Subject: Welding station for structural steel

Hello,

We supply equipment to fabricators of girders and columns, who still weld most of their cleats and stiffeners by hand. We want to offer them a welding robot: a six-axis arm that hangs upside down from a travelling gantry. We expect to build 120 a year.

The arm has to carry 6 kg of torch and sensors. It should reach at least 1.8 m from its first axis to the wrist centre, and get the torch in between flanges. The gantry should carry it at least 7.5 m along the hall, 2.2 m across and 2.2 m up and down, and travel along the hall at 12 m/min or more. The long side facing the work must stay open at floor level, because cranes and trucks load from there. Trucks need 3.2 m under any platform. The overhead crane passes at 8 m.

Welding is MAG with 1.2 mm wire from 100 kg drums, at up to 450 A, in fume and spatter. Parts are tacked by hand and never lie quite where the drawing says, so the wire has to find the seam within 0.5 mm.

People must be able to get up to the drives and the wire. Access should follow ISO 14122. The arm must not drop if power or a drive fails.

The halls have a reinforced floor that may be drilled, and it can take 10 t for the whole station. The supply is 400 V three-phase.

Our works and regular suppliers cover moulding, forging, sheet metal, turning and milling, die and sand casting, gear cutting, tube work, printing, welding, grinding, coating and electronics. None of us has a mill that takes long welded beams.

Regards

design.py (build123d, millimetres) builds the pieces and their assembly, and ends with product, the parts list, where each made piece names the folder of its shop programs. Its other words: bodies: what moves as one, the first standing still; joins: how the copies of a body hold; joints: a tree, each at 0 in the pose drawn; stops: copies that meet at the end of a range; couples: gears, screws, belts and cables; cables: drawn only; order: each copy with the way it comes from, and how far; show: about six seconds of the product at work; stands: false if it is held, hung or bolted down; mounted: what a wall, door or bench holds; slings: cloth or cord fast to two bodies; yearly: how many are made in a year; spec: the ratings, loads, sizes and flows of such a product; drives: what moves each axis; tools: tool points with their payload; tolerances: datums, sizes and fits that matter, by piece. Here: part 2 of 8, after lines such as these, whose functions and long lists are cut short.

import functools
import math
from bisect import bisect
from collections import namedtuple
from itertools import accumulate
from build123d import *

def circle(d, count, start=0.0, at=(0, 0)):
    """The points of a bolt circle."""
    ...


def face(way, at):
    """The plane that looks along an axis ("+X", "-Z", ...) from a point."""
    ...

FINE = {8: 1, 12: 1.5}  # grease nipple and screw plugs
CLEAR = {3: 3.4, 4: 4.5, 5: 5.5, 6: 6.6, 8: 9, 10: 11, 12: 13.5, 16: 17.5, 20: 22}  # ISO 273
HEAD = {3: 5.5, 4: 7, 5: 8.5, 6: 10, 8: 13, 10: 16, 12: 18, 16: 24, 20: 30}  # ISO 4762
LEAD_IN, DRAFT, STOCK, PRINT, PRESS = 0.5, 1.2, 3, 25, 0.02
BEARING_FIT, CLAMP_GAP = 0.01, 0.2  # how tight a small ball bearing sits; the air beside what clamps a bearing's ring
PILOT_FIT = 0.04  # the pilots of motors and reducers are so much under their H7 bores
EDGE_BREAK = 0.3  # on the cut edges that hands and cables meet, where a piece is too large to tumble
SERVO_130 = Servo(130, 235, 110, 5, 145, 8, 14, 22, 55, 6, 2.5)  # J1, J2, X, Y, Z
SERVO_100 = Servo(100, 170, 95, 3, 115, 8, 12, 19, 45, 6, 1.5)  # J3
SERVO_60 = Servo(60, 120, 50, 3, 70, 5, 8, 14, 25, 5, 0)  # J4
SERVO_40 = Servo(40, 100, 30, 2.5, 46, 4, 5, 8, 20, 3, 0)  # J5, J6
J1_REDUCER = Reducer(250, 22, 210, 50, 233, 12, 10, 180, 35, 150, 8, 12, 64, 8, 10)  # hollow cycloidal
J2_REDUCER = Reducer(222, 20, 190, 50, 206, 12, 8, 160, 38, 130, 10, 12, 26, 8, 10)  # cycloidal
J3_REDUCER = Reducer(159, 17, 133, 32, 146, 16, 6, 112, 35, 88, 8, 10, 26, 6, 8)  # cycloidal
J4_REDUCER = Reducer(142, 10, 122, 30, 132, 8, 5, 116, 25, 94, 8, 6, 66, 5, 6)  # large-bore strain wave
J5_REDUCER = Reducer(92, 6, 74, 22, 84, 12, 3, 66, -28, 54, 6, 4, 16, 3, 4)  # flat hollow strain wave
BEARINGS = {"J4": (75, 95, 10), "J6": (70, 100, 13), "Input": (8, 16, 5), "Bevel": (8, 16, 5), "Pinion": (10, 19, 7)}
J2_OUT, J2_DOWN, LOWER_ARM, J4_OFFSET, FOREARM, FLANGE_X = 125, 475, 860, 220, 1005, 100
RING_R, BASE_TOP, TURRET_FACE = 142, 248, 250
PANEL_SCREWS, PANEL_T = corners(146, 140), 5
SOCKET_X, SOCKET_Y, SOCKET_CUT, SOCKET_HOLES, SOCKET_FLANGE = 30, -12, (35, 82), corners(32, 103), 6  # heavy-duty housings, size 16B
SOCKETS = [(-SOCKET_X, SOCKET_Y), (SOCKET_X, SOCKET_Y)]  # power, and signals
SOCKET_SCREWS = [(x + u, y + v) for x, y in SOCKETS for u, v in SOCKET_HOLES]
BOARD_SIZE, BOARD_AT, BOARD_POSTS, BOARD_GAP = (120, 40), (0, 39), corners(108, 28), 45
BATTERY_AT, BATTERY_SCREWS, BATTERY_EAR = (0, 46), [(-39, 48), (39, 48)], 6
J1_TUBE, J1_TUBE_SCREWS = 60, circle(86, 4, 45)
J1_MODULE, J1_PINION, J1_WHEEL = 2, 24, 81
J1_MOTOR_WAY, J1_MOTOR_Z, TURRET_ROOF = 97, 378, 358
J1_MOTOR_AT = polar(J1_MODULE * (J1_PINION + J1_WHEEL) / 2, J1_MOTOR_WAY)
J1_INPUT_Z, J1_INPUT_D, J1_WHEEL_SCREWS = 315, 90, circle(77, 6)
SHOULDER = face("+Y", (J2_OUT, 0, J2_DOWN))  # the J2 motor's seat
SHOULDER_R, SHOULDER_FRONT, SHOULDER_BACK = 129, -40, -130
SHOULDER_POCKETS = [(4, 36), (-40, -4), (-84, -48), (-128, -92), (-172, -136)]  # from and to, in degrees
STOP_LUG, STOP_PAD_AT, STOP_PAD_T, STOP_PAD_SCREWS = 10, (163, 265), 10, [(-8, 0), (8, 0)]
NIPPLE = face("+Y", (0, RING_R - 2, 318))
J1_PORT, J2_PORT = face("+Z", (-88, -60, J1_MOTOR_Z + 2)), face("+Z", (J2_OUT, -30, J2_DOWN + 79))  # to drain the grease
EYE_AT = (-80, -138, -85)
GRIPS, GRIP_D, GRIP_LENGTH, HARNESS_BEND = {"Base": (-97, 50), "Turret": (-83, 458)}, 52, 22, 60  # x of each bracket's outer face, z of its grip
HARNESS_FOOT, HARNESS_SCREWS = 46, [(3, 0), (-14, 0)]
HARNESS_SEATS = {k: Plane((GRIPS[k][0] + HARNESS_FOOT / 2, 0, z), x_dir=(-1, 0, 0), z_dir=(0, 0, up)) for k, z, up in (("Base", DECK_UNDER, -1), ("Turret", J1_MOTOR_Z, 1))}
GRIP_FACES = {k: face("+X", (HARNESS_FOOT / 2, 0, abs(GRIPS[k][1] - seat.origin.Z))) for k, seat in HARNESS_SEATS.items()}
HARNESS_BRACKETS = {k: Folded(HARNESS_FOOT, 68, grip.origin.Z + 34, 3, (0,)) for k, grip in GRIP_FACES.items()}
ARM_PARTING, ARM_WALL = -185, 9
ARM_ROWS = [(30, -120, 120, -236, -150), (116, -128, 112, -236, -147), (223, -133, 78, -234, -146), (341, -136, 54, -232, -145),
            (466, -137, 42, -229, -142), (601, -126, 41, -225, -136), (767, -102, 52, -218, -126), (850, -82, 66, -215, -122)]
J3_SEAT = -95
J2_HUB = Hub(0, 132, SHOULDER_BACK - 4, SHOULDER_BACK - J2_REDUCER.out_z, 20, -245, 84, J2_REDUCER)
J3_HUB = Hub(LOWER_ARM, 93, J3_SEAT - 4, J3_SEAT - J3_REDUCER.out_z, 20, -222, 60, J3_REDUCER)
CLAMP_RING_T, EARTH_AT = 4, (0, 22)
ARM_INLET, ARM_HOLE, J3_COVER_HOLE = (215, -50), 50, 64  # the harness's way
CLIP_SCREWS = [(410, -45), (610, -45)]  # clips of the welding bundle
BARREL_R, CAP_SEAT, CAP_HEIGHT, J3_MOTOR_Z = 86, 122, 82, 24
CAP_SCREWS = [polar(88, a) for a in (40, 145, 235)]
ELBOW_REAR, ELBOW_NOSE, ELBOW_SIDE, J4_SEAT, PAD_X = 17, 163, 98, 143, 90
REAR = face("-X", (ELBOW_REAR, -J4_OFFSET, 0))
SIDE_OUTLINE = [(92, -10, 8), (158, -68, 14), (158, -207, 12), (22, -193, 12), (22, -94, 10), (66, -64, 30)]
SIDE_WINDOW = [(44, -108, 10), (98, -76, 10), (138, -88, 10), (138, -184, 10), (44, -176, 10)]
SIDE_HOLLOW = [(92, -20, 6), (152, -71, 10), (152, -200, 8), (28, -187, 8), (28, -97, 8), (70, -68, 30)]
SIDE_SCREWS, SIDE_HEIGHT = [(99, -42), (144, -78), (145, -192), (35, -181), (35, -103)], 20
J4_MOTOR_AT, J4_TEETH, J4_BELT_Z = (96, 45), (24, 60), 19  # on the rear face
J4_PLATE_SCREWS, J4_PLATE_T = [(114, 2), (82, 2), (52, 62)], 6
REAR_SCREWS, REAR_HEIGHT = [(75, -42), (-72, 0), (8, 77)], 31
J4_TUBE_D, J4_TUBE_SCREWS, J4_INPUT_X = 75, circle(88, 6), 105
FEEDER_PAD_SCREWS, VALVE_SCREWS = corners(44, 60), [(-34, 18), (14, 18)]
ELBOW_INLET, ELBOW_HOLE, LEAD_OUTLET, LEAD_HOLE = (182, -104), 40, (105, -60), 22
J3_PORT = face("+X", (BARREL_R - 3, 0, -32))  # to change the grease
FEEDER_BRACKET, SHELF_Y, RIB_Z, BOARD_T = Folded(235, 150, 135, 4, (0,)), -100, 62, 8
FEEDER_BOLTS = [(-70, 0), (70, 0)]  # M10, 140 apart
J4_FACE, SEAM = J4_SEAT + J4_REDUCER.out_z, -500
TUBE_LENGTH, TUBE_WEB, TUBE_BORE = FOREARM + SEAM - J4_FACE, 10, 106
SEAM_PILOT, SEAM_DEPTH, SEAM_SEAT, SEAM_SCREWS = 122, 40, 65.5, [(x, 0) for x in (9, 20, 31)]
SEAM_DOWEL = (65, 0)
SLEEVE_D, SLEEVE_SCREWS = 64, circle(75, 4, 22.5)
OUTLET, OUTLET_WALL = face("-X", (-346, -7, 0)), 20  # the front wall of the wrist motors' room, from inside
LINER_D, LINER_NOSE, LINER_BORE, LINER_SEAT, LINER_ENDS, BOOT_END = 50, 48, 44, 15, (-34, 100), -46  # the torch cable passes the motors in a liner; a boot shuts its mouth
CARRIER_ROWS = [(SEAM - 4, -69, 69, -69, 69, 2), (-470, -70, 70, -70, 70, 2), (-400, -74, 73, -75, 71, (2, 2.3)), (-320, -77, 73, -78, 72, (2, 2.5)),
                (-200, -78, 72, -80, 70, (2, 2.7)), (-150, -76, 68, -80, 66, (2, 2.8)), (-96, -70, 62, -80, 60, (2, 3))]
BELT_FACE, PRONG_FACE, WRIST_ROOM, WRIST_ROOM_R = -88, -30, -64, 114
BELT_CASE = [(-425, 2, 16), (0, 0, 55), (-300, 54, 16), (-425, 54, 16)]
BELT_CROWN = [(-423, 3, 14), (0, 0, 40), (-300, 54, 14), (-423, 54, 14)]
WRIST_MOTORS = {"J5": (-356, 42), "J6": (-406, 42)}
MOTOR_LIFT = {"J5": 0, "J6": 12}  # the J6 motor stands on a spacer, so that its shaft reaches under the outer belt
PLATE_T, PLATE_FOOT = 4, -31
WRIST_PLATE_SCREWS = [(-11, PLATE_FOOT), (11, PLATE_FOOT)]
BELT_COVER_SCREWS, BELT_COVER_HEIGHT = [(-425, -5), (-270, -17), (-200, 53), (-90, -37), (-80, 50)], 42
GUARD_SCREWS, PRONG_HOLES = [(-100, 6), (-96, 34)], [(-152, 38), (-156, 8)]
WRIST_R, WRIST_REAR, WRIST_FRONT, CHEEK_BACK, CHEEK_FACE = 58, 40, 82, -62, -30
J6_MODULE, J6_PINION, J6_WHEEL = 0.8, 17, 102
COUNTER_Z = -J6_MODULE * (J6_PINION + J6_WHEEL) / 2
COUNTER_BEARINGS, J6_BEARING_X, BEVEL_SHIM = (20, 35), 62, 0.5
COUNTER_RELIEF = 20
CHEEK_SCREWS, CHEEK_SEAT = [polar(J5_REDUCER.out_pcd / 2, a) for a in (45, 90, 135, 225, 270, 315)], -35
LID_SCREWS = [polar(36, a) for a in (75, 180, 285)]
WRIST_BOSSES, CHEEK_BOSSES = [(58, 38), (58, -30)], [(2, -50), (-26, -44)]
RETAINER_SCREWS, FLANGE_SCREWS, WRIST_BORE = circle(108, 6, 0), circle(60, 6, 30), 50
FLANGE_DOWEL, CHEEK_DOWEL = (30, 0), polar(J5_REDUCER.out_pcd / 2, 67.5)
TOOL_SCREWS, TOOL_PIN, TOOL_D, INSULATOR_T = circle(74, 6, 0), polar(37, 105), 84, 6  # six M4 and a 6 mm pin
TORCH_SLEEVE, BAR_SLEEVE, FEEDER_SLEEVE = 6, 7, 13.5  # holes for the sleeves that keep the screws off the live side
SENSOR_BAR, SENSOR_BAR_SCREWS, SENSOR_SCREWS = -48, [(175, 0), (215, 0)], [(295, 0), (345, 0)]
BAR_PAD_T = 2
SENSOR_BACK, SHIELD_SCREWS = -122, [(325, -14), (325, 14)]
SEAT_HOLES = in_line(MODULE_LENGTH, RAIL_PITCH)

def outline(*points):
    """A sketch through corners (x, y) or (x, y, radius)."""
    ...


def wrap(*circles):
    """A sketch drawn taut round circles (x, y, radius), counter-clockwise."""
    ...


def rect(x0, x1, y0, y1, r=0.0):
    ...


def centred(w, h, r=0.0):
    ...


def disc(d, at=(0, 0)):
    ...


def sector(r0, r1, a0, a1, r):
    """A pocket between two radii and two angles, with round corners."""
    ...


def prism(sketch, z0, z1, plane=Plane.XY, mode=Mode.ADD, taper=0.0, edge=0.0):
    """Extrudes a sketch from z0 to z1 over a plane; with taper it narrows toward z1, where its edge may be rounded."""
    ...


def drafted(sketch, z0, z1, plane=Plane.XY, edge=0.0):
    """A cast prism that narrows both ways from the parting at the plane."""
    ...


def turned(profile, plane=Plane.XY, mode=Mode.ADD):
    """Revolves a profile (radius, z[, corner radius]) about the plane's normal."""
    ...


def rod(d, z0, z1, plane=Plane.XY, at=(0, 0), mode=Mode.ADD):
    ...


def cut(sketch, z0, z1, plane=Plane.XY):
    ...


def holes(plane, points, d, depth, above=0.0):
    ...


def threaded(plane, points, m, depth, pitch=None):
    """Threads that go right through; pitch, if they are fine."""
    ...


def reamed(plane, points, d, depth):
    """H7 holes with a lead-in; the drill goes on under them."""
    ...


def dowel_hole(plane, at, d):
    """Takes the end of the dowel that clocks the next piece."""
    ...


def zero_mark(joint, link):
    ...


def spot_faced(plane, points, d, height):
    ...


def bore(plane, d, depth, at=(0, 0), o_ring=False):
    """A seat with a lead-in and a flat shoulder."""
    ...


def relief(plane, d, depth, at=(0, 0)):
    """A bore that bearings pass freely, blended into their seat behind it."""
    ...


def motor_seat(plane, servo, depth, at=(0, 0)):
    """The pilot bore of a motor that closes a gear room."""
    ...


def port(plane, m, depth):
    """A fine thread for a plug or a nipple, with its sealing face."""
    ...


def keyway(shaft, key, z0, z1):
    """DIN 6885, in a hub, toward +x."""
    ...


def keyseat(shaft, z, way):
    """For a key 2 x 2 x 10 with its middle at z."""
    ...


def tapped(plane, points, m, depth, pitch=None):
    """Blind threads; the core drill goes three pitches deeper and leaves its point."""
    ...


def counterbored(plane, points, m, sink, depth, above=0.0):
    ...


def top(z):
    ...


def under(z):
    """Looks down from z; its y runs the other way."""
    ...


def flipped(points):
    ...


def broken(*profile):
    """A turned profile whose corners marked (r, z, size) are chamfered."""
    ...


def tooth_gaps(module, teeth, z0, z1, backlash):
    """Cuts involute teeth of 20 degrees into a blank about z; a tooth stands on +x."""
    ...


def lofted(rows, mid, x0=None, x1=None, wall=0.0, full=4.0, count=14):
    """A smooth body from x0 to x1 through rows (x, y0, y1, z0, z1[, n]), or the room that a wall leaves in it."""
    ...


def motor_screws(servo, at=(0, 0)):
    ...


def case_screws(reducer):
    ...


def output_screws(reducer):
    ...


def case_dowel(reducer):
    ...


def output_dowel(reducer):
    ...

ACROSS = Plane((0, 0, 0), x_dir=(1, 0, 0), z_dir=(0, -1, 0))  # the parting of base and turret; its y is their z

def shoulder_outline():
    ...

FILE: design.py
@functools.cache
def turret_skin():
    x, y = J1_MOTOR_AT
    side = face("+X", (0, 0, 0))
    with BuildPart() as web:  # sweeps from the shoulder's face out to the ring
        prism(shoulder_outline(), SHOULDER_FRONT, 100, SHOULDER, taper=DRAFT)
        prism(rect(J2_OUT - 50, 270, -50, 110), 280, J2_DOWN, mode=Mode.INTERSECT)
        prism(outline((SHOULDER_FRONT - 1, 462), (-14, 380, 160), (96, 290), (96, 280), (SHOULDER_FRONT - 1, 280)), 0, 280, side, Mode.INTERSECT)
    with BuildPart() as pad:
        drafted(rect(x - 72, x + 72, 325, J1_MOTOR_Z + 8, 5), -y - 70, 20, ACROSS)
        prism(rect(x - 74, x + 74, -60, y + 68, 22), 320, 400, mode=Mode.INTERSECT)
        prism(outline((-60, 326), (110, 332), (y + 69, 360, 8), (y + 69, 400), (-60, 400)), x - 80, x + 80, side, Mode.INTERSECT)
    with BuildPart() as skin:
        prism(shoulder_outline(), SHOULDER_FRONT, SHOULDER_BACK - STOCK, SHOULDER, taper=DRAFT)
        add(web.part)
        for a0, a1 in SHOULDER_POCKETS:
            cut(sector(88, 116, a0, a1, 6), SHOULDER_FRONT - 22, 0, SHOULDER)
        cut(outline((98, 68, 10), (66, 122, 40), (24, 158, 8), (24, 92, 10)), SHOULDER_FRONT - 25, 110, SHOULDER)
        turned([(0, STOCK), (81, STOCK, 3), (84, SHOULDER_FRONT - 24), (0, SHOULDER_FRONT - 24)], SHOULDER)  # motor boss
        prism(rect(70, 98, -14, 14, 4), SHOULDER_FRONT - 23, -18, SHOULDER, taper=DRAFT)  # pad beside it
        turned([(0, TURRET_FACE - 5.5), (100, TURRET_FACE - 5.5), (RING_R, TURRET_FACE - 2), (RING_R, J1_MOTOR_Z + 3, 22), (0, J1_MOTOR_Z + 9)])
        add(pad.part)
        drafted(outline((130, 253), (181, 253, 6), (183, 338), (150, 318), (130, 318)), -STOP_LUG - 2, STOP_LUG + 2, ACROSS)  # J1 stop
        boss = outline((-124, -30), (-126, -124, 8), (EYE_AT[0] - 16, EYE_AT[1] - STOCK, 6), (EYE_AT[0] + 20, EYE_AT[1] - STOCK, 30), (-8, -124), (-60, -104), (-100, -66))
        prism(boss, SHOULDER_FRONT - 26, -116, SHOULDER, taper=DRAFT)  # lifting boss
        prism(outline((-118, -84, 5), (-118, -119, 5), (-84, -119, 5)), SHOULDER_FRONT - 25, SHOULDER_FRONT - 31, SHOULDER, Mode.SUBTRACT, 5)
        drafted(rect(18, 52, 290, 326, 6), -150, 10, ACROSS, 3)  # boss for a cable clamp
    return skin.part


@functools.cache
def turret_room():
    r = J1_REDUCER.body / 2 - STOCK
    with BuildPart() as neck:
        prism(wrap((0, 0, SHOULDER_R - 11), (-20, 62, 107), (-165, 140, 12)), SHOULDER_BACK + 12, SHOULDER_FRONT - 12, SHOULDER)
        rod(2 * SHOULDER_R - 14, SHOULDER_BACK, 0, SHOULDER, mode=Mode.SUBTRACT)
        prism(rect(-200, 12, -40, 170), SHOULDER_BACK, 0, SHOULDER, Mode.INTERSECT)
    with BuildPart() as room:
        add(neck.part)
        turned([(0, TURRET_FACE - 56), (r, TURRET_FACE - 50), (r, 282, 5), (133, 296, 8), (133, TURRET_ROOF - 2, 14), (0, TURRET_ROOF - 2)])
    return room.part


@functools.cache
def shoulder_room():
    r = J2_REDUCER.body / 2 - STOCK
    with BuildPart() as room:
        turned([(0, 40), (48, 40), (50, -18), (64, -26, 5), (66, -78, 5), (r, -78, 4), (r - 1, SHOULDER_BACK - 40), (0, SHOULDER_BACK - 40)], SHOULDER)
    return room.part


def make_turret():
    back = face("-Y", (J2_OUT, SHOULDER_BACK, J2_DOWN))
    with BuildPart() as turret:
        add(turret_skin())
        add(turret_room(), mode=Mode.SUBTRACT)
        add(shoulder_room(), mode=Mode.SUBTRACT)
        cut(disc(2 * RING_R + 2), TURRET_FACE, TURRET_FACE - 20)
        bore(under(TURRET_FACE), J1_REDUCER.body, 52, o_ring=True)
        tapped(under(TURRET_FACE), case_screws(J1_REDUCER), 10, 20)
        cut(disc(100), TURRET_ROOF, TURRET_ROOF - 10)
        bore(under(TURRET_ROOF), 80, 8)  # shaft seal 60 x 80 x 8
        holes(under(TURRET_ROOF), [(0, 0)], J1_TUBE + 4, 40)
        x, y = J1_MOTOR_AT
        cut(rect(x - 67, x + 67, y - 67, y + 80, 12), J1_MOTOR_Z, J1_MOTOR_Z + 14)
        motor_seat(top(J1_MOTOR_Z), SERVO_130, 6, J1_MOTOR_AT)
        holes(top(J1_MOTOR_Z), [J1_MOTOR_AT], 56, 40)
        tapped(top(J1_MOTOR_Z), motor_screws(SERVO_130, J1_MOTOR_AT), 8, 14)
        cut(rect(-32, 31, -42, 35, 11), 0, 14, HARNESS_SEATS["Turret"])
        tapped(HARNESS_SEATS["Turret"], HARNESS_SCREWS, 6, 10)
        cut(disc(170), 0, 10, SHOULDER)
        motor_seat(SHOULDER, SERVO_130, 24)
        tapped(SHOULDER, motor_screws(SERVO_130), 8, 14)
        cut(disc(2 * SHOULDER_R + 12), 0, 14, back)
        bore(back, J2_REDUCER.body, 54, o_ring=True)
        tapped(back, case_screws(J2_REDUCER), 8, 17)
        for way, side in (("+Y", 1), ("-Y", -1)):
            pad = face(way, (STOP_PAD_AT[0], side * STOP_LUG, STOP_PAD_AT[1]))
            cut(rect(-18, 40, -18, 18, 10), 0, 4, pad)
        threaded(face("+Y", (STOP_PAD_AT[0], STOP_LUG, STOP_PAD_AT[1])), STOP_PAD_SCREWS, 4, 2 * STOP_LUG)
        eye = face("+Z", SHOULDER.from_local_coords(EYE_AT))
        cut(rect(-35, 60, -45, 35), 0, 6, eye)
        tapped(eye, [(0, 0)], 10, 19)
        port(NIPPLE, 8, 10)
        port(J1_PORT, 12, 25)
        port(J2_PORT, 12, 22)
        dowel_hole(under(TURRET_FACE), *case_dowel(J1_REDUCER))
        dowel_hole(back, *case_dowel(J2_REDUCER))
        zero_mark("J1", 1)
        zero_mark("J2", 0)
    return turret.part


def hub_plane(hub, z):
    return Plane((hub.x, 0, z))


def web_plane(hub):
    """The inner face of a hub's web, behind its cover."""
    return face("-Z", (hub.x, 0, hub.seat - hub.web))


@functools.cache
def lower_arm_skin():
    with BuildPart() as skin:
        add(lofted(ARM_ROWS, ARM_PARTING))
        for hub in (J2_HUB, J3_HUB):
            turned([(0, hub.rim + STOCK), (hub.r - 2, hub.rim + STOCK), (hub.r, ARM_PARTING), (hub.r - 2, hub.back - STOCK, 16), (0, hub.back - STOCK)], hub_plane(hub, 0))
            skirt = hub.reducer.od / 2
            turned([(0, hub.rim + 9), (skirt + 1, hub.rim + 9), (skirt, hub.seat + 4 + STOCK, 3), (0, hub.seat + 4 + STOCK)], hub_plane(hub, 0), Mode.SUBTRACT)
        for side in (-1, 1):  # flats for the vise
            for z0, z1 in ((J2_HUB.back - 5, J2_HUB.back + 20), (J2_HUB.rim - 14, J2_HUB.rim + 5)):
                cut(rect(-60, 60, side * 128, side * 140), z0, z1)
        for x, y in CLIP_SCREWS:
            turned([(0, -215), (14, -215), (12, -239), (0, -239)], Plane((x, y, 0)))
    return skin.part


@functools.cache
def lower_arm_room():
    with BuildPart() as room:
        add(lofted(ARM_ROWS, ARM_PARTING, 128, 764, ARM_WALL))
        for hub in (J2_HUB, J3_HUB):
            floor, r = hub.seat - hub.web - 2, hub.r - 12
            turned([(0, floor), (r, floor, 6), (r, hub.back + 14, 12), (hub.mouth, hub.back + 14, 3), (hub.mouth - 2, hub.back - 45), (0, hub.back - 45)], hub_plane(hub, 0))
        prism(rect(90, 150, -50, 40), -194, -222)
        prism(rect(745, 810, -50, 25), -158, -202)
        turned([(0, -170), (ARM_HOLE / 2 - 2, -170), (ARM_HOLE / 2 - 4, -110), (0, -110)], Plane((*ARM_INLET, 0)))
    return room.part


def cover_screws(hub):
    return circle(2 * hub.mouth + 18, 4, 45)


def make_lower_arm():
    with BuildPart() as arm:
        add(lower_arm_skin())
        add(lower_arm_room(), mode=Mode.SUBTRACT)
        for hub in (J2_HUB, J3_HUB):
            back = face("-Z", (hub.x, 0, hub.back))
            cut(disc(2 * hub.r + 4), 0, 10, hub_plane(hub, hub.rim))
            bore(hub_plane(hub, hub.rim), hub.reducer.od + 6, hub.rim - hub.seat - 4)
            bore(hub_plane(hub, hub.seat + 4), hub.reducer.out, 4)
            holes(hub_plane(hub, hub.seat), output_screws(hub.reducer), CLEAR[hub.reducer.out_screw], 25)
            cut(disc(2 * hub.mouth - 8), 0, -6, hub_plane(hub, hub.seat - hub.web))
            threaded(web_plane(hub), [(0, 0)], 12, hub.web, FINE[12])  # the old grease comes out here
            dowel_hole(hub_plane(hub, hub.seat), *output_dowel(hub.reducer))
            cut(disc(2 * hub.r), 0, 10, back)
            tapped(back, cover_screws(hub), 5, 9)
        tapped(web_plane(J3_HUB), [EARTH_AT], 5, 10)
        holes(top(-135), [ARM_INLET], ARM_HOLE, 30)
        spot_faced(under(-237), flipped(CLIP_SCREWS), 32, 5)
        tapped(under(-237), flipped(CLIP_SCREWS), 6, 10)
        zero_mark("J2", 1)
        zero_mark("J3", 0)
    return arm.part


ALONG_J4 = face("+X", (0, -J4_OFFSET, 0))


@functools.cache
def elbow_skin():
    with BuildPart() as skin:
        turned([(0, J3_SEAT - STOCK), (BARREL_R - 2, J3_SEAT - STOCK), (BARREL_R, 0), (BARREL_R - 3, CAP_SEAT + STOCK), (0, CAP_SEAT + STOCK)])
        drafted(rect(ELBOW_REAR - 5, 161, -214, -56, 12), -92, 88, edge=8)
        prism(outline(*SIDE_OUTLINE), 60, ELBOW_SIDE + STOCK, taper=DRAFT)
        prism(outline((60, -20), (90, -8), (120, -60), (60, -60)), 60, 88)
        turned([(0, ELBOW_REAR - 6), (88, ELBOW_REAR - STOCK, 4), (97, 60, 150), (97, 115, 70), (83, 152, 30), (82, ELBOW_NOSE + STOCK), (0, ELBOW_NOSE + 6)], ALONG_J4)
        drafted(outline((120, -58, 16), (208, -70, 26), (214, -136, 18), (120, -136, 16)), -38, 38, edge=13)  # room for the plugs
        prism(sector(70, 123, -48, 92, 8), -80, J3_SEAT + 1, taper=DRAFT)  # guard over the lower arm's rim
        drafted(rect(-PAD_X - STOCK, -70, -34, 34, 5), -44, 44)  # feeder pad
        drafted(rect(60, PAD_X + STOCK, -60, 26, 5), -4, 40)  # valve pad
        drafted(rect(70, 120, -J4_OFFSET - 100, -J4_OFFSET - 80, 3), -20, 20)  # pad on the back of the J4 barrel
        for at in CAP_SCREWS:
            prism(disc(22, at), 0, CAP_SEAT + STOCK, taper=DRAFT)
    return skin.part


@functools.cache
def elbow_room():
    with BuildPart() as room:
        drafted(outline((31, -87, 6), (74, -65, 6), (152, -65, 6), (152, -212), (31, -212)), -84, 79)
        rod(148, 124, 170, ALONG_J4, mode=Mode.SUBTRACT)
        turned([(0, -28), (43, -26), (43, 31, 3), (82, 31, 6), (89, 62, 100), (89, 112, 8), (58, 124, 4), (58, ELBOW_NOSE + 45), (0, ELBOW_NOSE + 48)], ALONG_J4)
        drafted(outline((140, -68), (199, -80, 12), (203, -127, 6), (140, -127)), -28, 28)
        prism(outline(*SIDE_WINDOW), 50, ELBOW_SIDE + 40, taper=DRAFT)
        turned([(0, J3_MOTOR_Z + 2), (76, J3_MOTOR_Z + 2, 3), (75, CAP_SEAT + 40), (0, CAP_SEAT + 40)])
        prism(outline((5, -50), (40, -30), (80, -85), (45, -105)), 40, 74)  # way of the J3 motor's leads
    return room.part


@functools.cache
def barrel_room():
    r = J3_REDUCER.body / 2 - STOCK
    with BuildPart() as room:
        turned([(0, J3_MOTOR_Z + 6), (42, J3_MOTOR_Z + 6), (44, 2, 4), (73, 0, 8), (73, -58, 8), (r, -68, 4), (r - 1, J3_SEAT - 40), (0, J3_SEAT - 40)])
    return room.part


def make_elbow_housing():
    nose, pad, valve = ALONG_J4.offset(ELBOW_NOSE), face("-X", (-PAD_X, 0, 0)), face("+X", (PAD_X, 0, 0))
    with BuildPart() as elbow:
        add(elbow_skin())
        add(elbow_room(), mode=Mode.SUBTRACT)
        add(barrel_room(), mode=Mode.SUBTRACT)
        cut(disc(196), CAP_SEAT, CAP_SEAT + 10)
        tapped(top(CAP_SEAT), CAP_SCREWS, 5, 11)
        cut(disc(140), J3_MOTOR_Z, J3_MOTOR_Z + 6)
        motor_seat(top(J3_MOTOR_Z), SERVO_100, 26)
        tapped(top(J3_MOTOR_Z), motor_screws(SERVO_100), 8, 15)
        cut(outline(*SIDE_OUTLINE), ELBOW_SIDE, ELBOW_SIDE + 6)
        tapped(top(ELBOW_SIDE), SIDE_SCREWS, 4, 10)
        cut(disc(196), J3_SEAT, J3_SEAT - 10)
        bore(under(J3_SEAT), J3_REDUCER.body, 36, o_ring=True)
        tapped(under(J3_SEAT), case_screws(J3_REDUCER), 6, 15)
        holes(under(-40), flipped([ELBOW_INLET]), ELBOW_HOLE, 16)
        holes(REAR, [LEAD_OUTLET], LEAD_HOLE, 16)
        cut(disc(168), 0, 10, nose)
        bore(nose, J4_REDUCER.od + 2, ELBOW_NOSE - J4_SEAT)
        bore(ALONG_J4.offset(J4_SEAT), J4_REDUCER.body, 24)
        tapped(ALONG_J4.offset(J4_SEAT), case_screws(J4_REDUCER), 5, 12)
        cut(rect(-100, 133, -100, 100), 0, 10, REAR)
        bore(REAR, 95 - PRESS, 10)  # bearing 6815
        cut(rect(J4_MOTOR_AT[0] - 33, J4_MOTOR_AT[0] + 32, J4_MOTOR_AT[1] - 32, J4_MOTOR_AT[1] + 32, 8), -22, 0, REAR)
        threaded(REAR, J4_PLATE_SCREWS + REAR_SCREWS, 5, 16)
        cut(rect(-36, 36, -46, 46), 0, 6, pad)
        tapped(pad, FEEDER_PAD_SCREWS, 6, 9)
        cut(rect(-54, 36, -14, 52, 10), 0, 44, valve)
        tapped(valve, VALVE_SCREWS, 4, 9)
        port(J3_PORT, 12, 12)
        dowel_hole(under(J3_SEAT), *case_dowel(J3_REDUCER))
        dowel_hole(ALONG_J4.offset(J4_SEAT), *case_dowel(J4_REDUCER))
        zero_mark("J3", 1)
        zero_mark("J4", 0)
    return elbow.part


@functools.cache
def elbow_cap_skin():
    with BuildPart() as skin:
        turned([(0, -2), (BARREL_R - 3, -2), (BARREL_R - 6, CAP_HEIGHT, 34), (0, CAP_HEIGHT)])
        for at in CAP_SCREWS:
            prism(disc(20, at), -2, 14, taper=3)
    return skin.part


@functools.cache
def elbow_cap_room():
    with BuildPart() as room:
        turned([(0, -PRINT), (BARREL_R - 11, -PRINT), (BARREL_R - 9, -2), (BARREL_R - 11, CAP_HEIGHT - 5, 29), (0, CAP_HEIGHT - 5)])
    return room.part


def make_elbow_cap():
    with BuildPart() as cap:
        add(elbow_cap_skin())
        add(elbow_cap_room(), mode=Mode.SUBTRACT)
        cut(disc(200), 0, -5)
        holes(under(0), flipped(CAP_SCREWS), CLEAR[5], 12)
        spot_faced(top(12), CAP_SCREWS, 12, 70)
    return cap.part


@functools.cache
def side_cover_skin():
    with BuildPart() as skin:
        prism(outline(*SIDE_OUTLINE), -2, SIDE_HEIGHT, taper=8, edge=4)
    return skin.part


@functools.cache
def side_cover_room():
    with BuildPart() as room:
        for z in (SIDE_HEIGHT - 5, -PRINT):
            prism(outline(*SIDE_HOLLOW), -2, z, taper=8)
        for at in SIDE_SCREWS:
            turned([(0, -PRINT - 1), (9, -PRINT - 1), (7.5, -2), (8.5, SIDE_HEIGHT), (0, SIDE_HEIGHT)], Plane((*at, 0)), Mode.SUBTRACT)
    return room.part


def make_side_cover():
    with BuildPart() as cover:
        add(side_cover_skin())
        add(side_cover_room(), mode=Mode.SUBTRACT)
        cut(rect(0, 170, -220, 0), 0, -5)
        counterbored(top(SIDE_HEIGHT), SIDE_SCREWS, 4, 4, SIDE_HEIGHT)
    return cover.part


def rear_outline(inset=0.0):
    return wrap((0, 0, 62 - inset), (120, 0, 12 - inset), (120, 70, 12 - inset), (48, 70, 12 - inset))


@functools.cache
def rear_cover_skin():
    with BuildPart() as skin:
        prism(rear_outline(), -2, REAR_HEIGHT, taper=DRAFT, edge=4)
        for x, y in REAR_SCREWS:
            prism(wrap((x, y, 8), (0.7 * x + 12, 0.6 * y, 12)), -2, 7, taper=3)
    return skin.part


@functools.cache
def rear_cover_room():
    with BuildPart() as room:
        for z in (REAR_HEIGHT - 4, -PRINT):
            prism(rear_outline(4), -2, z, taper=DRAFT)
    return room.part


def make_rear_cover():
    with BuildPart() as cover:
        add(rear_cover_skin())
        add(rear_cover_room(), mode=Mode.SUBTRACT)
        cut(rect(-90, 140, -80, 90), 0, -5)
        holes(top(REAR_HEIGHT), [(0, 0)], SLEEVE_D + 4, 6)
        counterbored(top(7), REAR_SCREWS, 5, 1, 7)
    return cover.part


TUBE_END = TUBE_LENGTH + SEAM_DEPTH - 2
TUBE_REGISTER = [(0, 0), (J4_REDUCER.out / 2, 0), (J4_REDUCER.out / 2, -3.5), (J4_REDUCER.out / 2 + LEAD_IN, -4)]
TUBE_FLANGE = [(78, -4), (79, -3), (79, 7), (77, 7), (77, 10.15), (79, 10.15), (79, 20)]
TUBE_TAPER = [(64.5, 70), (69, TUBE_LENGTH)]
SPIGOT_R = SEAM_PILOT / 2 - 0.08  # the carrier is drawn home on the shoulder before its six screws are tightened
TUBE_SPIGOT = [(SPIGOT_R, TUBE_LENGTH), (SPIGOT_R, TUBE_END - 1), (SPIGOT_R - 1, TUBE_END)]


@functools.cache
def forearm_tube_room():
    r, mouth = SLEEVE_D / 2 - STOCK, TUBE_BORE / 2 - STOCK
    with BuildPart() as room:
        turned([(0, -58), (r, -55), (r, TUBE_WEB + 2), (54, TUBE_WEB + 2, 3), (58, 40, 30), (62, TUBE_LENGTH - 40, 30), (mouth, TUBE_LENGTH - 14, 10), (mouth, TUBE_END + 45), (0, TUBE_END + 48)])
    return room.part


@functools.cache
def forearm_tube_skin():
    with BuildPart() as skin:
        turned([(0, -9.9), (28, -9.9), (82, -6), (82, 19.5), (64.5, 22.5, 3), *TUBE_TAPER, (69, TUBE_LENGTH + 2.5), (64, TUBE_LENGTH + 3), (64, TUBE_END + 2), (48, TUBE_END + 4), (0, TUBE_END + 4)])
    return skin.part


def make_forearm_tube():
    with BuildPart() as tube:
        turned([*TUBE_REGISTER, *TUBE_FLANGE, (64.5, 22.5, 3), *TUBE_TAPER, *TUBE_SPIGOT, (0, TUBE_END)])
        add(forearm_tube_room(), mode=Mode.SUBTRACT)
        holes(top(TUBE_WEB), [(0, 0)], SLEEVE_D, TUBE_WEB)
        rod(TUBE_BORE, TUBE_WEB, TUBE_WEB + 4, mode=Mode.SUBTRACT)  # seat of the screws, faced from behind
        bore(top(TUBE_END), TUBE_BORE, 70)
        holes(under(0), output_screws(J4_REDUCER), CLEAR[6], TUBE_WEB)
        threaded(under(0), flipped(SLEEVE_SCREWS), 3, TUBE_WEB)
        for way, side in (("+Y", 1), ("-Y", -1)):
            threaded(face(way, (0, side * SEAM_PILOT / 2, TUBE_LENGTH)), [(0, -side * x) for x, _ in SEAM_SCREWS], 6, 10)
        reamed(under(0), [output_dowel(J4_REDUCER)[0]], J4_REDUCER.out_dowel, TUBE_WEB)
        dowel_hole(top(TUBE_LENGTH), SEAM_DOWEL, 4)
        zero_mark("J4", 1)
    return tube.part


ALONG_X = face("+X", (0, 0, 0))
SCOOP = Plane((0, 0, 0), x_dir=(1, 0, 0), z_dir=(0, -1, 0))  # its y is the carrier's z


@functools.cache
def carrier_body():
    """The wrist carrier before the opening for the torch cable is scooped out of it."""
    with BuildPart() as body:
        add(lofted(CARRIER_ROWS, 0))
        prism(outline((SEAM - 3.9, 0), (SEAM - 2.3, 80), (SEAM - 10, 80), (SEAM - 10, -80), (SEAM - 2.3, -80)), -90, 90, SCOOP, Mode.SUBTRACT)  # draft on the end's stock
        prism(wrap(*((x, y, r + 2) for x, y, r in BELT_CASE)), 0, BELT_FACE - STOCK, taper=DRAFT)
        prism(outline((-290, 4, 10), (-126, -14, 10), (-126, 40, 10), (-290, 46, 10)), BELT_FACE - 4, PRONG_FACE - 9, mode=Mode.SUBTRACT, taper=3)
    return body.part

@functools.cache
def carrier_scoop():
    with BuildPart() as trough:
        turned([(0, -326), (58, -326, 26), (64, -200, 200), (60, -60), (0, -60)], ALONG_X)
        prism(rect(-335, -50, -90, 90), PRONG_FACE, 90, mode=Mode.INTERSECT)
    with BuildPart() as scoop:
        prism(outline((-352, 110), (-318, 26, 60), (-205, -16, 200), (-60, -16), (-60, 110)), -110, 110, SCOOP.rotated((9, 0, 0)))
        add(trough.part)
        rod(2 * WRIST_ROOM_R, WRIST_ROOM + 2, 100)
    return scoop.part


@functools.cache
def carrier_room():
    with BuildPart() as room:
        add(lofted(CARRIER_ROWS, 0, -448, OUTLET.origin.X, 6, count=6))
        turned([(0, SEAM - 48), (58, SEAM - 45), (58, -440), (0, -438)], ALONG_X)
        turned([(0, 10), (LINER_NOSE / 2 - STOCK, 10), (LINER_NOSE / 2 - STOCK, -30), (0, -32)], OUTLET)
        prism(rect(-431, -331, 18.5, 65.5, 4), 16, BELT_FACE - 35)  # 3.5 of air round the motors takes up a shift of the core
    return room.part


def make_wrist_carrier():
    seam, belts = face("-X", (SEAM, 0, 0)), under(BELT_FACE)
    with BuildPart() as carrier:
        add(carrier_body())
        add(carrier_scoop(), mode=Mode.SUBTRACT)
        add(carrier_room(), mode=Mode.SUBTRACT)
        cut(disc(150), 0, 12, seam)
        bore(seam, SEAM_PILOT, SEAM_DEPTH)
        holes(OUTLET, [(0, 0)], LINER_NOSE, OUTLET_WALL + 1)
        holes(OUTLET, [(0, 0)], LINER_D, LINER_SEAT)
        for way, side in (("+Z", 1), ("-Z", -1)):
            pocket = face(way, (SEAM, 0, side * SEAM_SEAT))
            cut(rect(2.5, 39, -12, 12, 4), 0, 10, pocket)
            holes(pocket, SEAM_SCREWS, CLEAR[6], 6)
        cut(rect(-450, 70, -70, 80), BELT_FACE, BELT_FACE - 6)
        bore(belts, J5_REDUCER.body, 28)
        tapped(belts, case_screws(J5_REDUCER), 3, 8)
        tapped(belts, flipped(BELT_COVER_SCREWS), 4, 10)
        tapped(belts, flipped([(x + u, y + v) for x, y in WRIST_MOTORS.values() for u, v in WRIST_PLATE_SCREWS]), 4, 11)
        cut(disc(2 * WRIST_ROOM_R - 2), WRIST_ROOM, WRIST_ROOM + 4)
        threaded(belts, flipped(GUARD_SCREWS), 4, WRIST_ROOM - BELT_FACE)
        tapped(top(PRONG_FACE), PRONG_HOLES, 5, 3)
        dowel_hole(seam, SEAM_DOWEL, 4)
        dowel_hole(belts, *case_dowel(J5_REDUCER))
        zero_mark("J5", 0)
    return carrier.part


def belt_outline(circles, inset=0.0):
    return wrap(*((x, y, r - inset) for x, y, r in circles))


@functools.cache
def belt_cover_skin():
    with BuildPart() as skin:
        loft([top(2) * belt_outline(BELT_CASE), top(-BELT_COVER_HEIGHT) * belt_outline(BELT_CROWN)], ruled=True)
    return skin.part


@functools.cache
def belt_cover_room(stock=0.0):
    with BuildPart() as room:
        loft([top(2) * belt_outline(BELT_CASE, 4), top(-BELT_COVER_HEIGHT + 3.5) * belt_outline(BELT_CROWN, 3.5)], ruled=True)
        prism(belt_outline(BELT_CASE, 4), 2, PRINT, taper=3)
        for at in BELT_COVER_SCREWS:
            turned([(0, PRINT + 1), (8.5, PRINT + 1), (7 + stock, 2), (9 + stock, -50), (0, -50)], Plane((*at, 0)), Mode.SUBTRACT)
    return room.part


def make_belt_cover():
    with BuildPart() as cover:
        add(belt_cover_skin())
        add(belt_cover_room(), mode=Mode.SUBTRACT)
        cut(rect(-450, 70, -70, 80), 0, 5)
        counterbored(under(-BELT_COVER_HEIGHT), flipped(BELT_COVER_SCREWS), 4, BELT_COVER_HEIGHT - 22, BELT_COVER_HEIGHT)
    return cover.part


@functools.cache
def wrist_body_skin():
    with BuildPart() as rib:  # sweeps up to the ring
        prism(outline((-8, -56), (-4, -64, 4), (50, -54), (50, -42), (20, -44)), CHEEK_FACE, 8)
        cut(outline((-12, CHEEK_FACE + 1), (34, CHEEK_FACE + 6, 30), (48, 12), (-12, 12)), 30, 70, SCOOP)
    with BuildPart() as skin:
        turned([(0, WRIST_REAR - 2), (WRIST_R, WRIST_REAR, 8), (WRIST_R + 1, WRIST_FRONT + 2), (40, WRIST_FRONT + 4.5), (0, WRIST_FRONT + 4.5)], ALONG_X)
        prism(wrap((0, 0, 52), (0, -34, 31), (54, -42, 10), (54, 40, 10)), CHEEK_FACE + 2, CHEEK_BACK - 2, taper=DRAFT)
        add(rib.part)
        for at in WRIST_BOSSES:
            prism(disc(20, at), 0, 55, taper=DRAFT)
        prism(rect(46, 70, -16, 24, 4), 0, 60, taper=DRAFT)  # pad of the zero mark
        for at in CHEEK_BOSSES:
            prism(disc(17, at), CHEEK_FACE, CHEEK_FACE + 8, taper=3)
    return skin.part


@functools.cache
def wrist_body_room():
    with BuildPart() as room:
        turned([(0, WRIST_REAR - 6), (28, WRIST_REAR - 6), (28, 48), (40, 50, 3), (42, WRIST_FRONT + 35), (0, WRIST_FRONT + 37)], ALONG_X)
    return room.part


def lid_outline():
    with BuildSketch() as lid:
        Circle(36)
        with Locations(*LID_SCREWS):
            Circle(5)
        fillet(lid.vertices(), 3)
    return lid.sketch.face()


def make_wrist_body():
    front, counter = ALONG_X.offset(WRIST_FRONT), face("-X", (-55, 0, COUNTER_Z))
    with BuildPart() as body:
        add(wrist_body_skin())
        add(wrist_body_room(), mode=Mode.SUBTRACT)
        cut(disc(2 * WRIST_R + 6), 0, 6, front)
        bore(front, 100, WRIST_FRONT - J6_BEARING_X)  # crossed roller bearing 70 x 100 x 13
        holes(ALONG_X.offset(J6_BEARING_X), [(0, 0)], 86, 17)
        bore(ALONG_X.offset(45), 64, 8)  # shaft seal 56 x 64 x 4
        tapped(front, RETAINER_SCREWS, 3, 8)
        cut(rect(-70, 70, -70, 70), CHEEK_BACK, CHEEK_BACK - 5)
        bore(under(CHEEK_BACK), J5_REDUCER.out, 2)
        holes(under(CHEEK_BACK), [(0, 0)], 40, 36)
        holes(under(CHEEK_BACK), CHEEK_SCREWS, CLEAR[4], 36)
        cut(outline((37, -41, 14), (37, 41, 14), (-43, 41, 40), (-43, -41, 40)), CHEEK_FACE, CHEEK_FACE + 4)
        holes(top(CHEEK_FACE), [(0, 0)], 64, CHEEK_FACE - CHEEK_SEAT)
        tapped(top(CHEEK_FACE), LID_SCREWS[::2], 3, 7)
        threaded(top(CHEEK_FACE), LID_SCREWS[1:2], 3, 10)
        spot_faced(counter.offset(-55 - 58), [(0, 0)], 17, 55 + 58)
        bore(counter, 19 - BEARING_FIT, 55 + COUNTER_BEARINGS[1] + BEARINGS["Pinion"][2])  # bearings 3800
        relief(counter, COUNTER_RELIEF, 55 + COUNTER_BEARINGS[0] - 2)
        tapped(top(55), WRIST_BOSSES, 5, 4)
        tapped(top(CHEEK_FACE + 8), CHEEK_BOSSES, 5, 8)
        dowel_hole(under(CHEEK_BACK + 2), *flipped([CHEEK_DOWEL]), J5_REDUCER.out_dowel)
        zero_mark("J5", 1)
    return body.part


# ================================================================ the arm's turned pieces, gears and plates
J1_TUBE_PROFILE = broken((26, -6, 0.5), (50, -6, 0.5), (50, 0), (J1_TUBE / 2 - 0.06, 0), (J1_TUBE / 2 - 0.06, 197, 1), (26, 197, 0.5))
J1_WHEEL_SEAT, J1_PINION_BORE, RING_GEAR_SEAT, COUNTER_SEAT, COUNTER_END = J1_INPUT_D + 0.1, SERVO_130.shaft + 0.02, 69.97, 10.003, 7.98  # ground after hardening
J1_WHEEL_PROFILE = broken((32, 0), (J1_WHEEL_SEAT / 2, 0), (J1_WHEEL_SEAT / 2, -4, 0.5), (52, -4, 0.5), (52, 11), (J1_WHEEL + 2, 11, 0.5), (J1_WHEEL + 2, 36, 0.5), (32, 36, 0.5))
J1_HUB_R, J1_HUB_END, J1_HUB_SCREW_Z, BEVEL_KEY_Z = 20, 42, 36, 9
J1_PINION_PROFILE = broken((J1_PINION_BORE / 2, 0, 0.5), (J1_PINION + 2, 0, 0.5), (J1_PINION + 2, 30, 0.5), (J1_HUB_R, 30), (J1_HUB_R, J1_HUB_END, 0.5), (J1_PINION_BORE / 2, J1_HUB_END, 0.5))
J1_WHEEL_TEETH, J1_PINION_TEETH = (J1_MODULE, J1_WHEEL, 11, 36, 0.08), (J1_MODULE, J1_PINION, 0, 30, 0.08)
RING_GEAR_TEETH, COUNTER_TEETH = (J6_MODULE, J6_WHEEL, 7, 16, 0.02), (J6_MODULE, J6_PINION, 42, 53, 0.02)  # module, teeth, from, to, backlash
J4_SHOULDER, J4_SEAT_R, J4_END_R = J4_INPUT_X - ELBOW_REAR - BEARINGS["J4"][2], (J4_TUBE_D + PRESS) / 2, (J4_TUBE_D - PILOT_FIT) / 2  # only the bearing's seat is tight; the pulley slides on
J4_TUBE_PROFILE = broken((33, -2), (35.98, -2, 0.3), (35.98, 0), (49, 0, 0.5), (49, 6, 0.5), (39.5, 6), (39.5, J4_SHOULDER), (J4_SEAT_R, J4_SHOULDER), (J4_SEAT_R, J4_INPUT_X - ELBOW_REAR),
                         (J4_END_R, J4_INPUT_X - ELBOW_REAR + 1), (J4_END_R, 113, 0.5), (33, 113, 0.5))
SLEEVE_PROFILE = broken((29, -184, 1), (SLEEVE_D / 2 - 0.1, -184, 0.5), (SLEEVE_D / 2 - 0.1, 0), (41.5, 0), (41.5, 4, 0.5), (29, 4, 1))
LINER_PROFILE = broken((LINER_BORE / 2, LINER_ENDS[0], 0.8), (LINER_NOSE / 2 - 0.1, LINER_ENDS[0], 0.5), (LINER_NOSE / 2 - 0.1, -LINER_SEAT), (LINER_D / 2 + 0.04, -LINER_SEAT, 0.4),
                       (LINER_D / 2 + 0.04, LINER_ENDS[1], 0.5), (LINER_BORE / 2, LINER_ENDS[1], 1.5))
J6_MESH = 270 + 180 / J6_WHEEL  # a gap faces the pinion
RING_GEAR_R = J6_MODULE * (J6_WHEEL + 2) / 2
RING_GEAR_PROFILE = broken((WRIST_BORE / 2, 0, 0.5), (28, 0, 1), (28, 7), (RING_GEAR_R, 7, 0.3), (RING_GEAR_R, 16, 0.3), (39, 16), (39, 22), (RING_GEAR_SEAT / 2, 22), (RING_GEAR_SEAT / 2, 32, 0.5), (WRIST_BORE / 2, 32, 0.5))
COUNTER_R = J6_MODULE * (J6_PINION + 2) / 2
COUNTER_PROFILE = broken((0, 0), (COUNTER_END / 2, 0, 0.4), (COUNTER_END / 2, 16), (COUNTER_SEAT / 2, 16, 0.3), (COUNTER_SEAT / 2, 38), (5.7, 38), (5.7, 42), (COUNTER_R, 42, 0.3), (COUNTER_R, 53, 0.3), (0, 53))
RETAINER_PROFILE = broken((44, -7 - CLAMP_GAP), (49.97, -7 - CLAMP_GAP, 0.5), (49.97, 0), (WRIST_R, 0), (WRIST_R, 10, 0.5), (43, 10, 0.5), (43, -2), (44, -2))
TOOL_FLANGE_PROFILE = broken((WRIST_BORE / 2, CLAMP_GAP - 3, 0.5), (34.98, CLAMP_GAP - 3, 0.5), (34.98, 0), (TOOL_D / 2, 0, 0.5), (TOOL_D / 2, 25, 0.5), (WRIST_BORE / 2, 25, 0.5))
LIP_R, LIP_H = TOOL_D / 2 + 0.02, 2  # a lip on each side of the insulator centres the torch on the flange
INSULATOR_PROFILE = broken((WRIST_BORE / 2, 0), (LIP_R, 0), (LIP_R, -LIP_H, 0.3), (45, -LIP_H, 0.5), (45, INSULATOR_T + LIP_H, 0.5), (LIP_R, INSULATOR_T + LIP_H, 0.3), (LIP_R, INSULATOR_T), (WRIST_BORE / 2, INSULATOR_T))


def make_j1_tube():  # lines the J1 reducer and guides the harness
    with BuildPart() as tube:
        turned(J1_TUBE_PROFILE)
        holes(top(0), J1_TUBE_SCREWS, CLEAR[5], 6)
    return tube.part


def make_j1_wheel():
    with BuildPart() as wheel:
        turned(J1_WHEEL_PROFILE)
        counterbored(top(36), J1_WHEEL_SCREWS, 6, 7, 36)
        tooth_gaps(*J1_WHEEL_TEETH)
    return wheel.part


def make_j1_pinion():
    with BuildPart() as pinion:
        turned(J1_PINION_PROFILE)
        keyway(SERVO_130.shaft, SERVO_130.key, 0, J1_HUB_END)
        threaded(face("+X", (J1_HUB_R, 0, J1_HUB_SCREW_Z)), [(0, 0)], 6, 7)  # set screw on the key
        tooth_gaps(*J1_PINION_TEETH)
    return pinion.part


def make_j4_drive_tube():
    with BuildPart() as tube:
        turned(J4_TUBE_PROFILE)
        holes(top(6), J4_TUBE_SCREWS, CLEAR[4], 6)
        cut(centred(30, 8), 0, 3, face("+Y", (0, J4_TUBE_D / 2 - 0.5, J4_INPUT_X - ELBOW_REAR + J4_BELT_Z - 10)))  # flat for the pulley's set screw
    return tube.part


def make_cable_sleeve():
    with BuildPart() as sleeve:
        turned(SLEEVE_PROFILE)
        holes(top(4), SLEEVE_SCREWS, CLEAR[3], 4)
    return sleeve.part


def make_cable_liner():
    with BuildPart() as liner:
        turned(LINER_PROFILE)
    return liner.part


def make_j6_ring_gear():
    with BuildPart() as gear:
        turned(RING_GEAR_PROFILE)
        tapped(top(32).rotated((0, 0, -J6_MESH)), FLANGE_SCREWS, 4, 7)
        dowel_hole(top(32).rotated((0, 0, -J6_MESH)), FLANGE_DOWEL, 4)
        tooth_gaps(*RING_GEAR_TEETH)
    return gear.part


def make_j6_pinion_shaft():
    with BuildPart() as shaft:
        turned(COUNTER_PROFILE)
        tooth_gaps(*COUNTER_TEETH)
        keyseat(8, BEVEL_KEY_Z, "-X")
    return shaft.part


def make_bearing_retainer():
    with BuildPart() as ring:
        turned(RETAINER_PROFILE)
        holes(top(10), RETAINER_SCREWS, CLEAR[3], 10)
        zero_mark("J6", 0)
    return ring.part


def make_tool_flange():
    with BuildPart() as flange:
        turned(TOOL_FLANGE_PROFILE)
        counterbored(top(25), FLANGE_SCREWS, 4, 9, 28)
        tapped(top(25), TOOL_SCREWS, 4, 9)
        reamed(top(25), [TOOL_PIN], 6, 6)
        dowel_hole(under(CLAMP_GAP - 3), FLANGE_DOWEL, 4)
        zero_mark("J6", 1)
    return flange.part


def make_insulator():
    with BuildPart() as spacer:
        turned(INSULATOR_PROFILE)
        holes(top(INSULATOR_T), TOOL_SCREWS, TORCH_SLEEVE, INSULATOR_T)
        holes(top(INSULATOR_T), [TOOL_PIN], 6.2, INSULATOR_T)
    return spacer.part


def plate(sketch, t, *patterns):
    """A flat piece with its patterns of holes (points, diameter[, kind])."""
    with BuildPart() as flat:
        prism(sketch, 0, t)
        for points, d, *kind in patterns:
            {"tapped": threaded, "reamed": reamed, "plain": holes}[kind[0] if kind else "plain"](top(t), points, d, t)
    return flat.part


def deburred(blank):
    """A plate, or a section along z, with the cut edges of both faces broken; of its round holes, those that a hand goes into."""
    with BuildPart() as piece:
        add(blank)
        first, *_, last = piece.faces().filter_by(Plane.XY).sort_by(Axis.Z)
        chamfer([edge for edge in first.edges() + last.edges() if not edge.is_closed or edge.radius > 50], EDGE_BREAK)
    return piece.part


def slots(points, length, d, t):
    for x, y in points:
        cut(wrap((x - length / 2, y, d / 2), (x + length / 2, y, d / 2)), 0, t)


def bend_radius(sheet):
    return 1.25 * sheet.t


def folded_flat(sheet):
    """What stays flat of a folded sheet: x0, x1, y0, y1."""
    edge = lambda side, size: size / 2 - (bend_radius(sheet) + sheet.t) * (side in sheet.sides)
    return -edge(180, sheet.length), edge(0, sheet.length), -edge(270, sheet.width), edge(90, sheet.width)


def flange_span(sheet, side):
    """Half the length of a flange; it stops short of its neighbours' bends."""
    return (sheet.length if side % 180 else sheet.width) / 2 - (bend_radius(sheet) + 3 * sheet.t) * any((side + turn) % 360 in sheet.sides for turn in (90, 270))


def folded(sheet):
    t, r = sheet.t, bend_radius(sheet)
    prism(rect(*folded_flat(sheet)), 0, t)
    for side in sheet.sides:
        out, span = (sheet.width if side % 180 else sheet.length) / 2, flange_span(sheet, side)
        leg = outline((out - r - 2 * t, 0), (out, 0, r + t), (out, sheet.height), (out - t, sheet.height), (out - t, t, r), (out - r - 2 * t, t))
        prism(leg, -span, span, Plane.XZ.rotated((0, 0, side)))
    rim = faces().filter_by(GeomType.PLANE).filter_by(lambda side: 2 * side.area < t * side.outer_wire().length)  # the narrow faces that the laser leaves
    chamfer(rim.edges().filter_by(lambda edge: edge.length > 5 * t), EDGE_BREAK)


def make_connector_panel():
    with BuildPart() as panel:
        add(plate(rect(-83, 83, -80, 80, 8), PANEL_T, (PANEL_SCREWS, CLEAR[5]), (SOCKET_SCREWS + BATTERY_SCREWS, 4, "tapped"), ([(x + BOARD_AT[0], y + BOARD_AT[1]) for x, y in BOARD_POSTS], 3, "tapped")))
        for x, y in SOCKETS:
            cut(Pos(x, y) * centred(*SOCKET_CUT, 3), 0, PANEL_T)
    return panel.part


def make_backup_board():  # keeps the six encoders' count while the power is off
    w, h = BOARD_SIZE
    return plate(rect(-w / 2, w / 2, -h / 2, h / 2), 1.6, (BOARD_POSTS, 3.2))


def harness_bracket(k):
    sheet = HARNESS_BRACKETS[k]
    with BuildPart() as bracket:
        folded(sheet)
        for side in (-1, 1):  # the foot lies between the heads of the reducer's screws
            cut(rect(-sheet.length, 8, side * 18, side * sheet.width, 3), 0, sheet.t)
        holes(top(sheet.t), HARNESS_SCREWS, CLEAR[6], sheet.t)
        holes(GRIP_FACES[k], [(0, 0)], GRIP_D, sheet.t)
    return bracket.part


def make_base_harness_bracket():
    return harness_bracket("Base")


def make_turret_harness_bracket():
    return harness_bracket("Turret")


def make_hub_cover(hub, *way_out):
    return plate(disc(2 * hub.mouth + 34), 3, (cover_screws(hub), CLEAR[5]), *way_out)


def make_j2_cover():
    return make_hub_cover(J2_HUB)


def make_j3_cover():
    return make_hub_cover(J3_HUB, ([(0, 0)], J3_COVER_HOLE))


def make_clamp_ring(r):  # spreads the pull of the output screws over the aluminium web
    return plate(disc(r.out_pcd + HEAD[r.out_screw] + 6), CLAMP_RING_T, (output_screws(r), CLEAR[r.out_screw]), ([(0, 0)], r.out_pcd - HEAD[r.out_screw] - 6))


def make_j2_clamp_ring():
    return make_clamp_ring(J2_REDUCER)


def make_j3_clamp_ring():
    return make_clamp_ring(J3_REDUCER)


def stop_pad_outline():
    return centred(30, 20, 3)


def make_stop_pad():
    with BuildPart() as pad:
        prism(stop_pad_outline(), 0, STOP_PAD_T)
        counterbored(top(STOP_PAD_T), STOP_PAD_SCREWS, 4, STOP_PAD_T / 2, STOP_PAD_T)
    return pad.part


def make_j4_motor_plate():
    with BuildPart() as carrier:
        add(plate(outline((68, -5, 6), (125, -5, 8), (125, 76, 7), (43, 76, 12), (43, 54, 5), (66, 44, 5)), J4_PLATE_T, ([J4_MOTOR_AT], SERVO_60.pilot + 0.3), (motor_screws(SERVO_60, J4_MOTOR_AT), 5, "tapped")))
        slots(J4_PLATE_SCREWS, 3, CLEAR[5], J4_PLATE_T)  # to tension the belt
    return carrier.part


def make_wrist_motor_plate():
    with BuildPart() as carrier:
        add(plate(rect(-22, 22, PLATE_FOOT - 7, 21, 4), PLATE_T, ([(0, 0)], SERVO_40.pilot + 0.3), (motor_screws(SERVO_40), 4, "tapped")))
        slots(WRIST_PLATE_SCREWS, 4, CLEAR[4], PLATE_T)  # to tension the belt
    return carrier.part


def make_j6_motor_spacer():
    return plate(centred(40, 14), MOTOR_LIFT["J6"], ([(x, 0) for x, _ in WRIST_PLATE_SCREWS], CLEAR[4]))


def make_wrist_lid():  # closes the bevel gears' grease, bedded on flange sealant
    return plate(lid_outline(), 2, (LID_SCREWS, CLEAR[3]))


def make_wear_plate():
    return plate(wrap((-100, 5, 8), (-70, 14, 16), (-62, 62, 8), (-84, 62, 8), (-97, 35, 8)), 1, (GUARD_SCREWS, CLEAR[4]))


def make_feeder_bracket():
    with BuildPart() as bracket:
        folded(FEEDER_BRACKET)
        slots(FEEDER_BOLTS, 24, FEEDER_SLEEVE, FEEDER_BRACKET.t)
        holes(face("+X", (FEEDER_BRACKET.length / 2, 0, -SHELF_Y)), [(z, y) for y, z in FEEDER_PAD_SCREWS], CLEAR[6], FEEDER_BRACKET.t)
    return bracket.part


def make_feeder_rib():
    return plate(outline((-7, 0), (0, 7), (0, 38), (-105, 32, 60), (-140, 6), (-140, 0)), FEEDER_BRACKET.t, ([(x, 13) for x in (-110, -85, -60)], 6))


def make_feeder_board():  # insulates the feeder from the arm
    return plate(rect(-115, 115, -70, 70, 8), BOARD_T, (FEEDER_BOLTS, CLEAR[10]))


def make_sensor_bar():
    return plate(rect(160, 362, -15, 15), 10, (SENSOR_BAR_SCREWS, BAR_SLEEVE), (SENSOR_SCREWS, CLEAR[5]))


def make_bar_pad():  # with the screws' sleeves it insulates the seam sensor from the torch
    return plate(rect(160, 232, -18, 18, 3), BAR_PAD_T, (SENSOR_BAR_SCREWS, BAR_SLEEVE + 0.2))


def make_spatter_shield():
    return plate(rect(312, 402, -28, 28, 5), 3, (SHIELD_SCREWS, CLEAR[4]))


# ================================================================ the gantry's pieces
def box_section(w, h, wall, length):
    """EN 10210 hollow section along z, from z = 0."""
    with BuildPart() as tube:
        prism(rect(-w / 2, w / 2, -h / 2, h / 2, 1.5 * wall), 0, length)
        cut(rect(wall - w / 2, w / 2 - wall, wall - h / 2, h / 2 - wall, 0.5 * wall), 0, length)
    return tube.part


def bent(section, path, r):
    """A bar along the corners of a path, bent to a radius r; the section's x lies toward the first bend."""
    start, corner, on = (Vector(*point) for point in path[:3])
    way = (corner - start).normalized()
    with BuildPart() as bar:
        with BuildLine() as line:
            FilletPolyline(*path, radius=r)
        sweep(Plane(start, x_dir=way.cross(on - corner).cross(way), z_dir=way) * section, line.wire())
    return bar.part


def seat_threads(way, at, wall):
    """The threads for the screws of a rail or a rack, in a beam that lies along z."""
    threaded(Plane(at, x_dir=(0, 0, 1), z_dir=way), SEAT_HOLES, 8, wall)
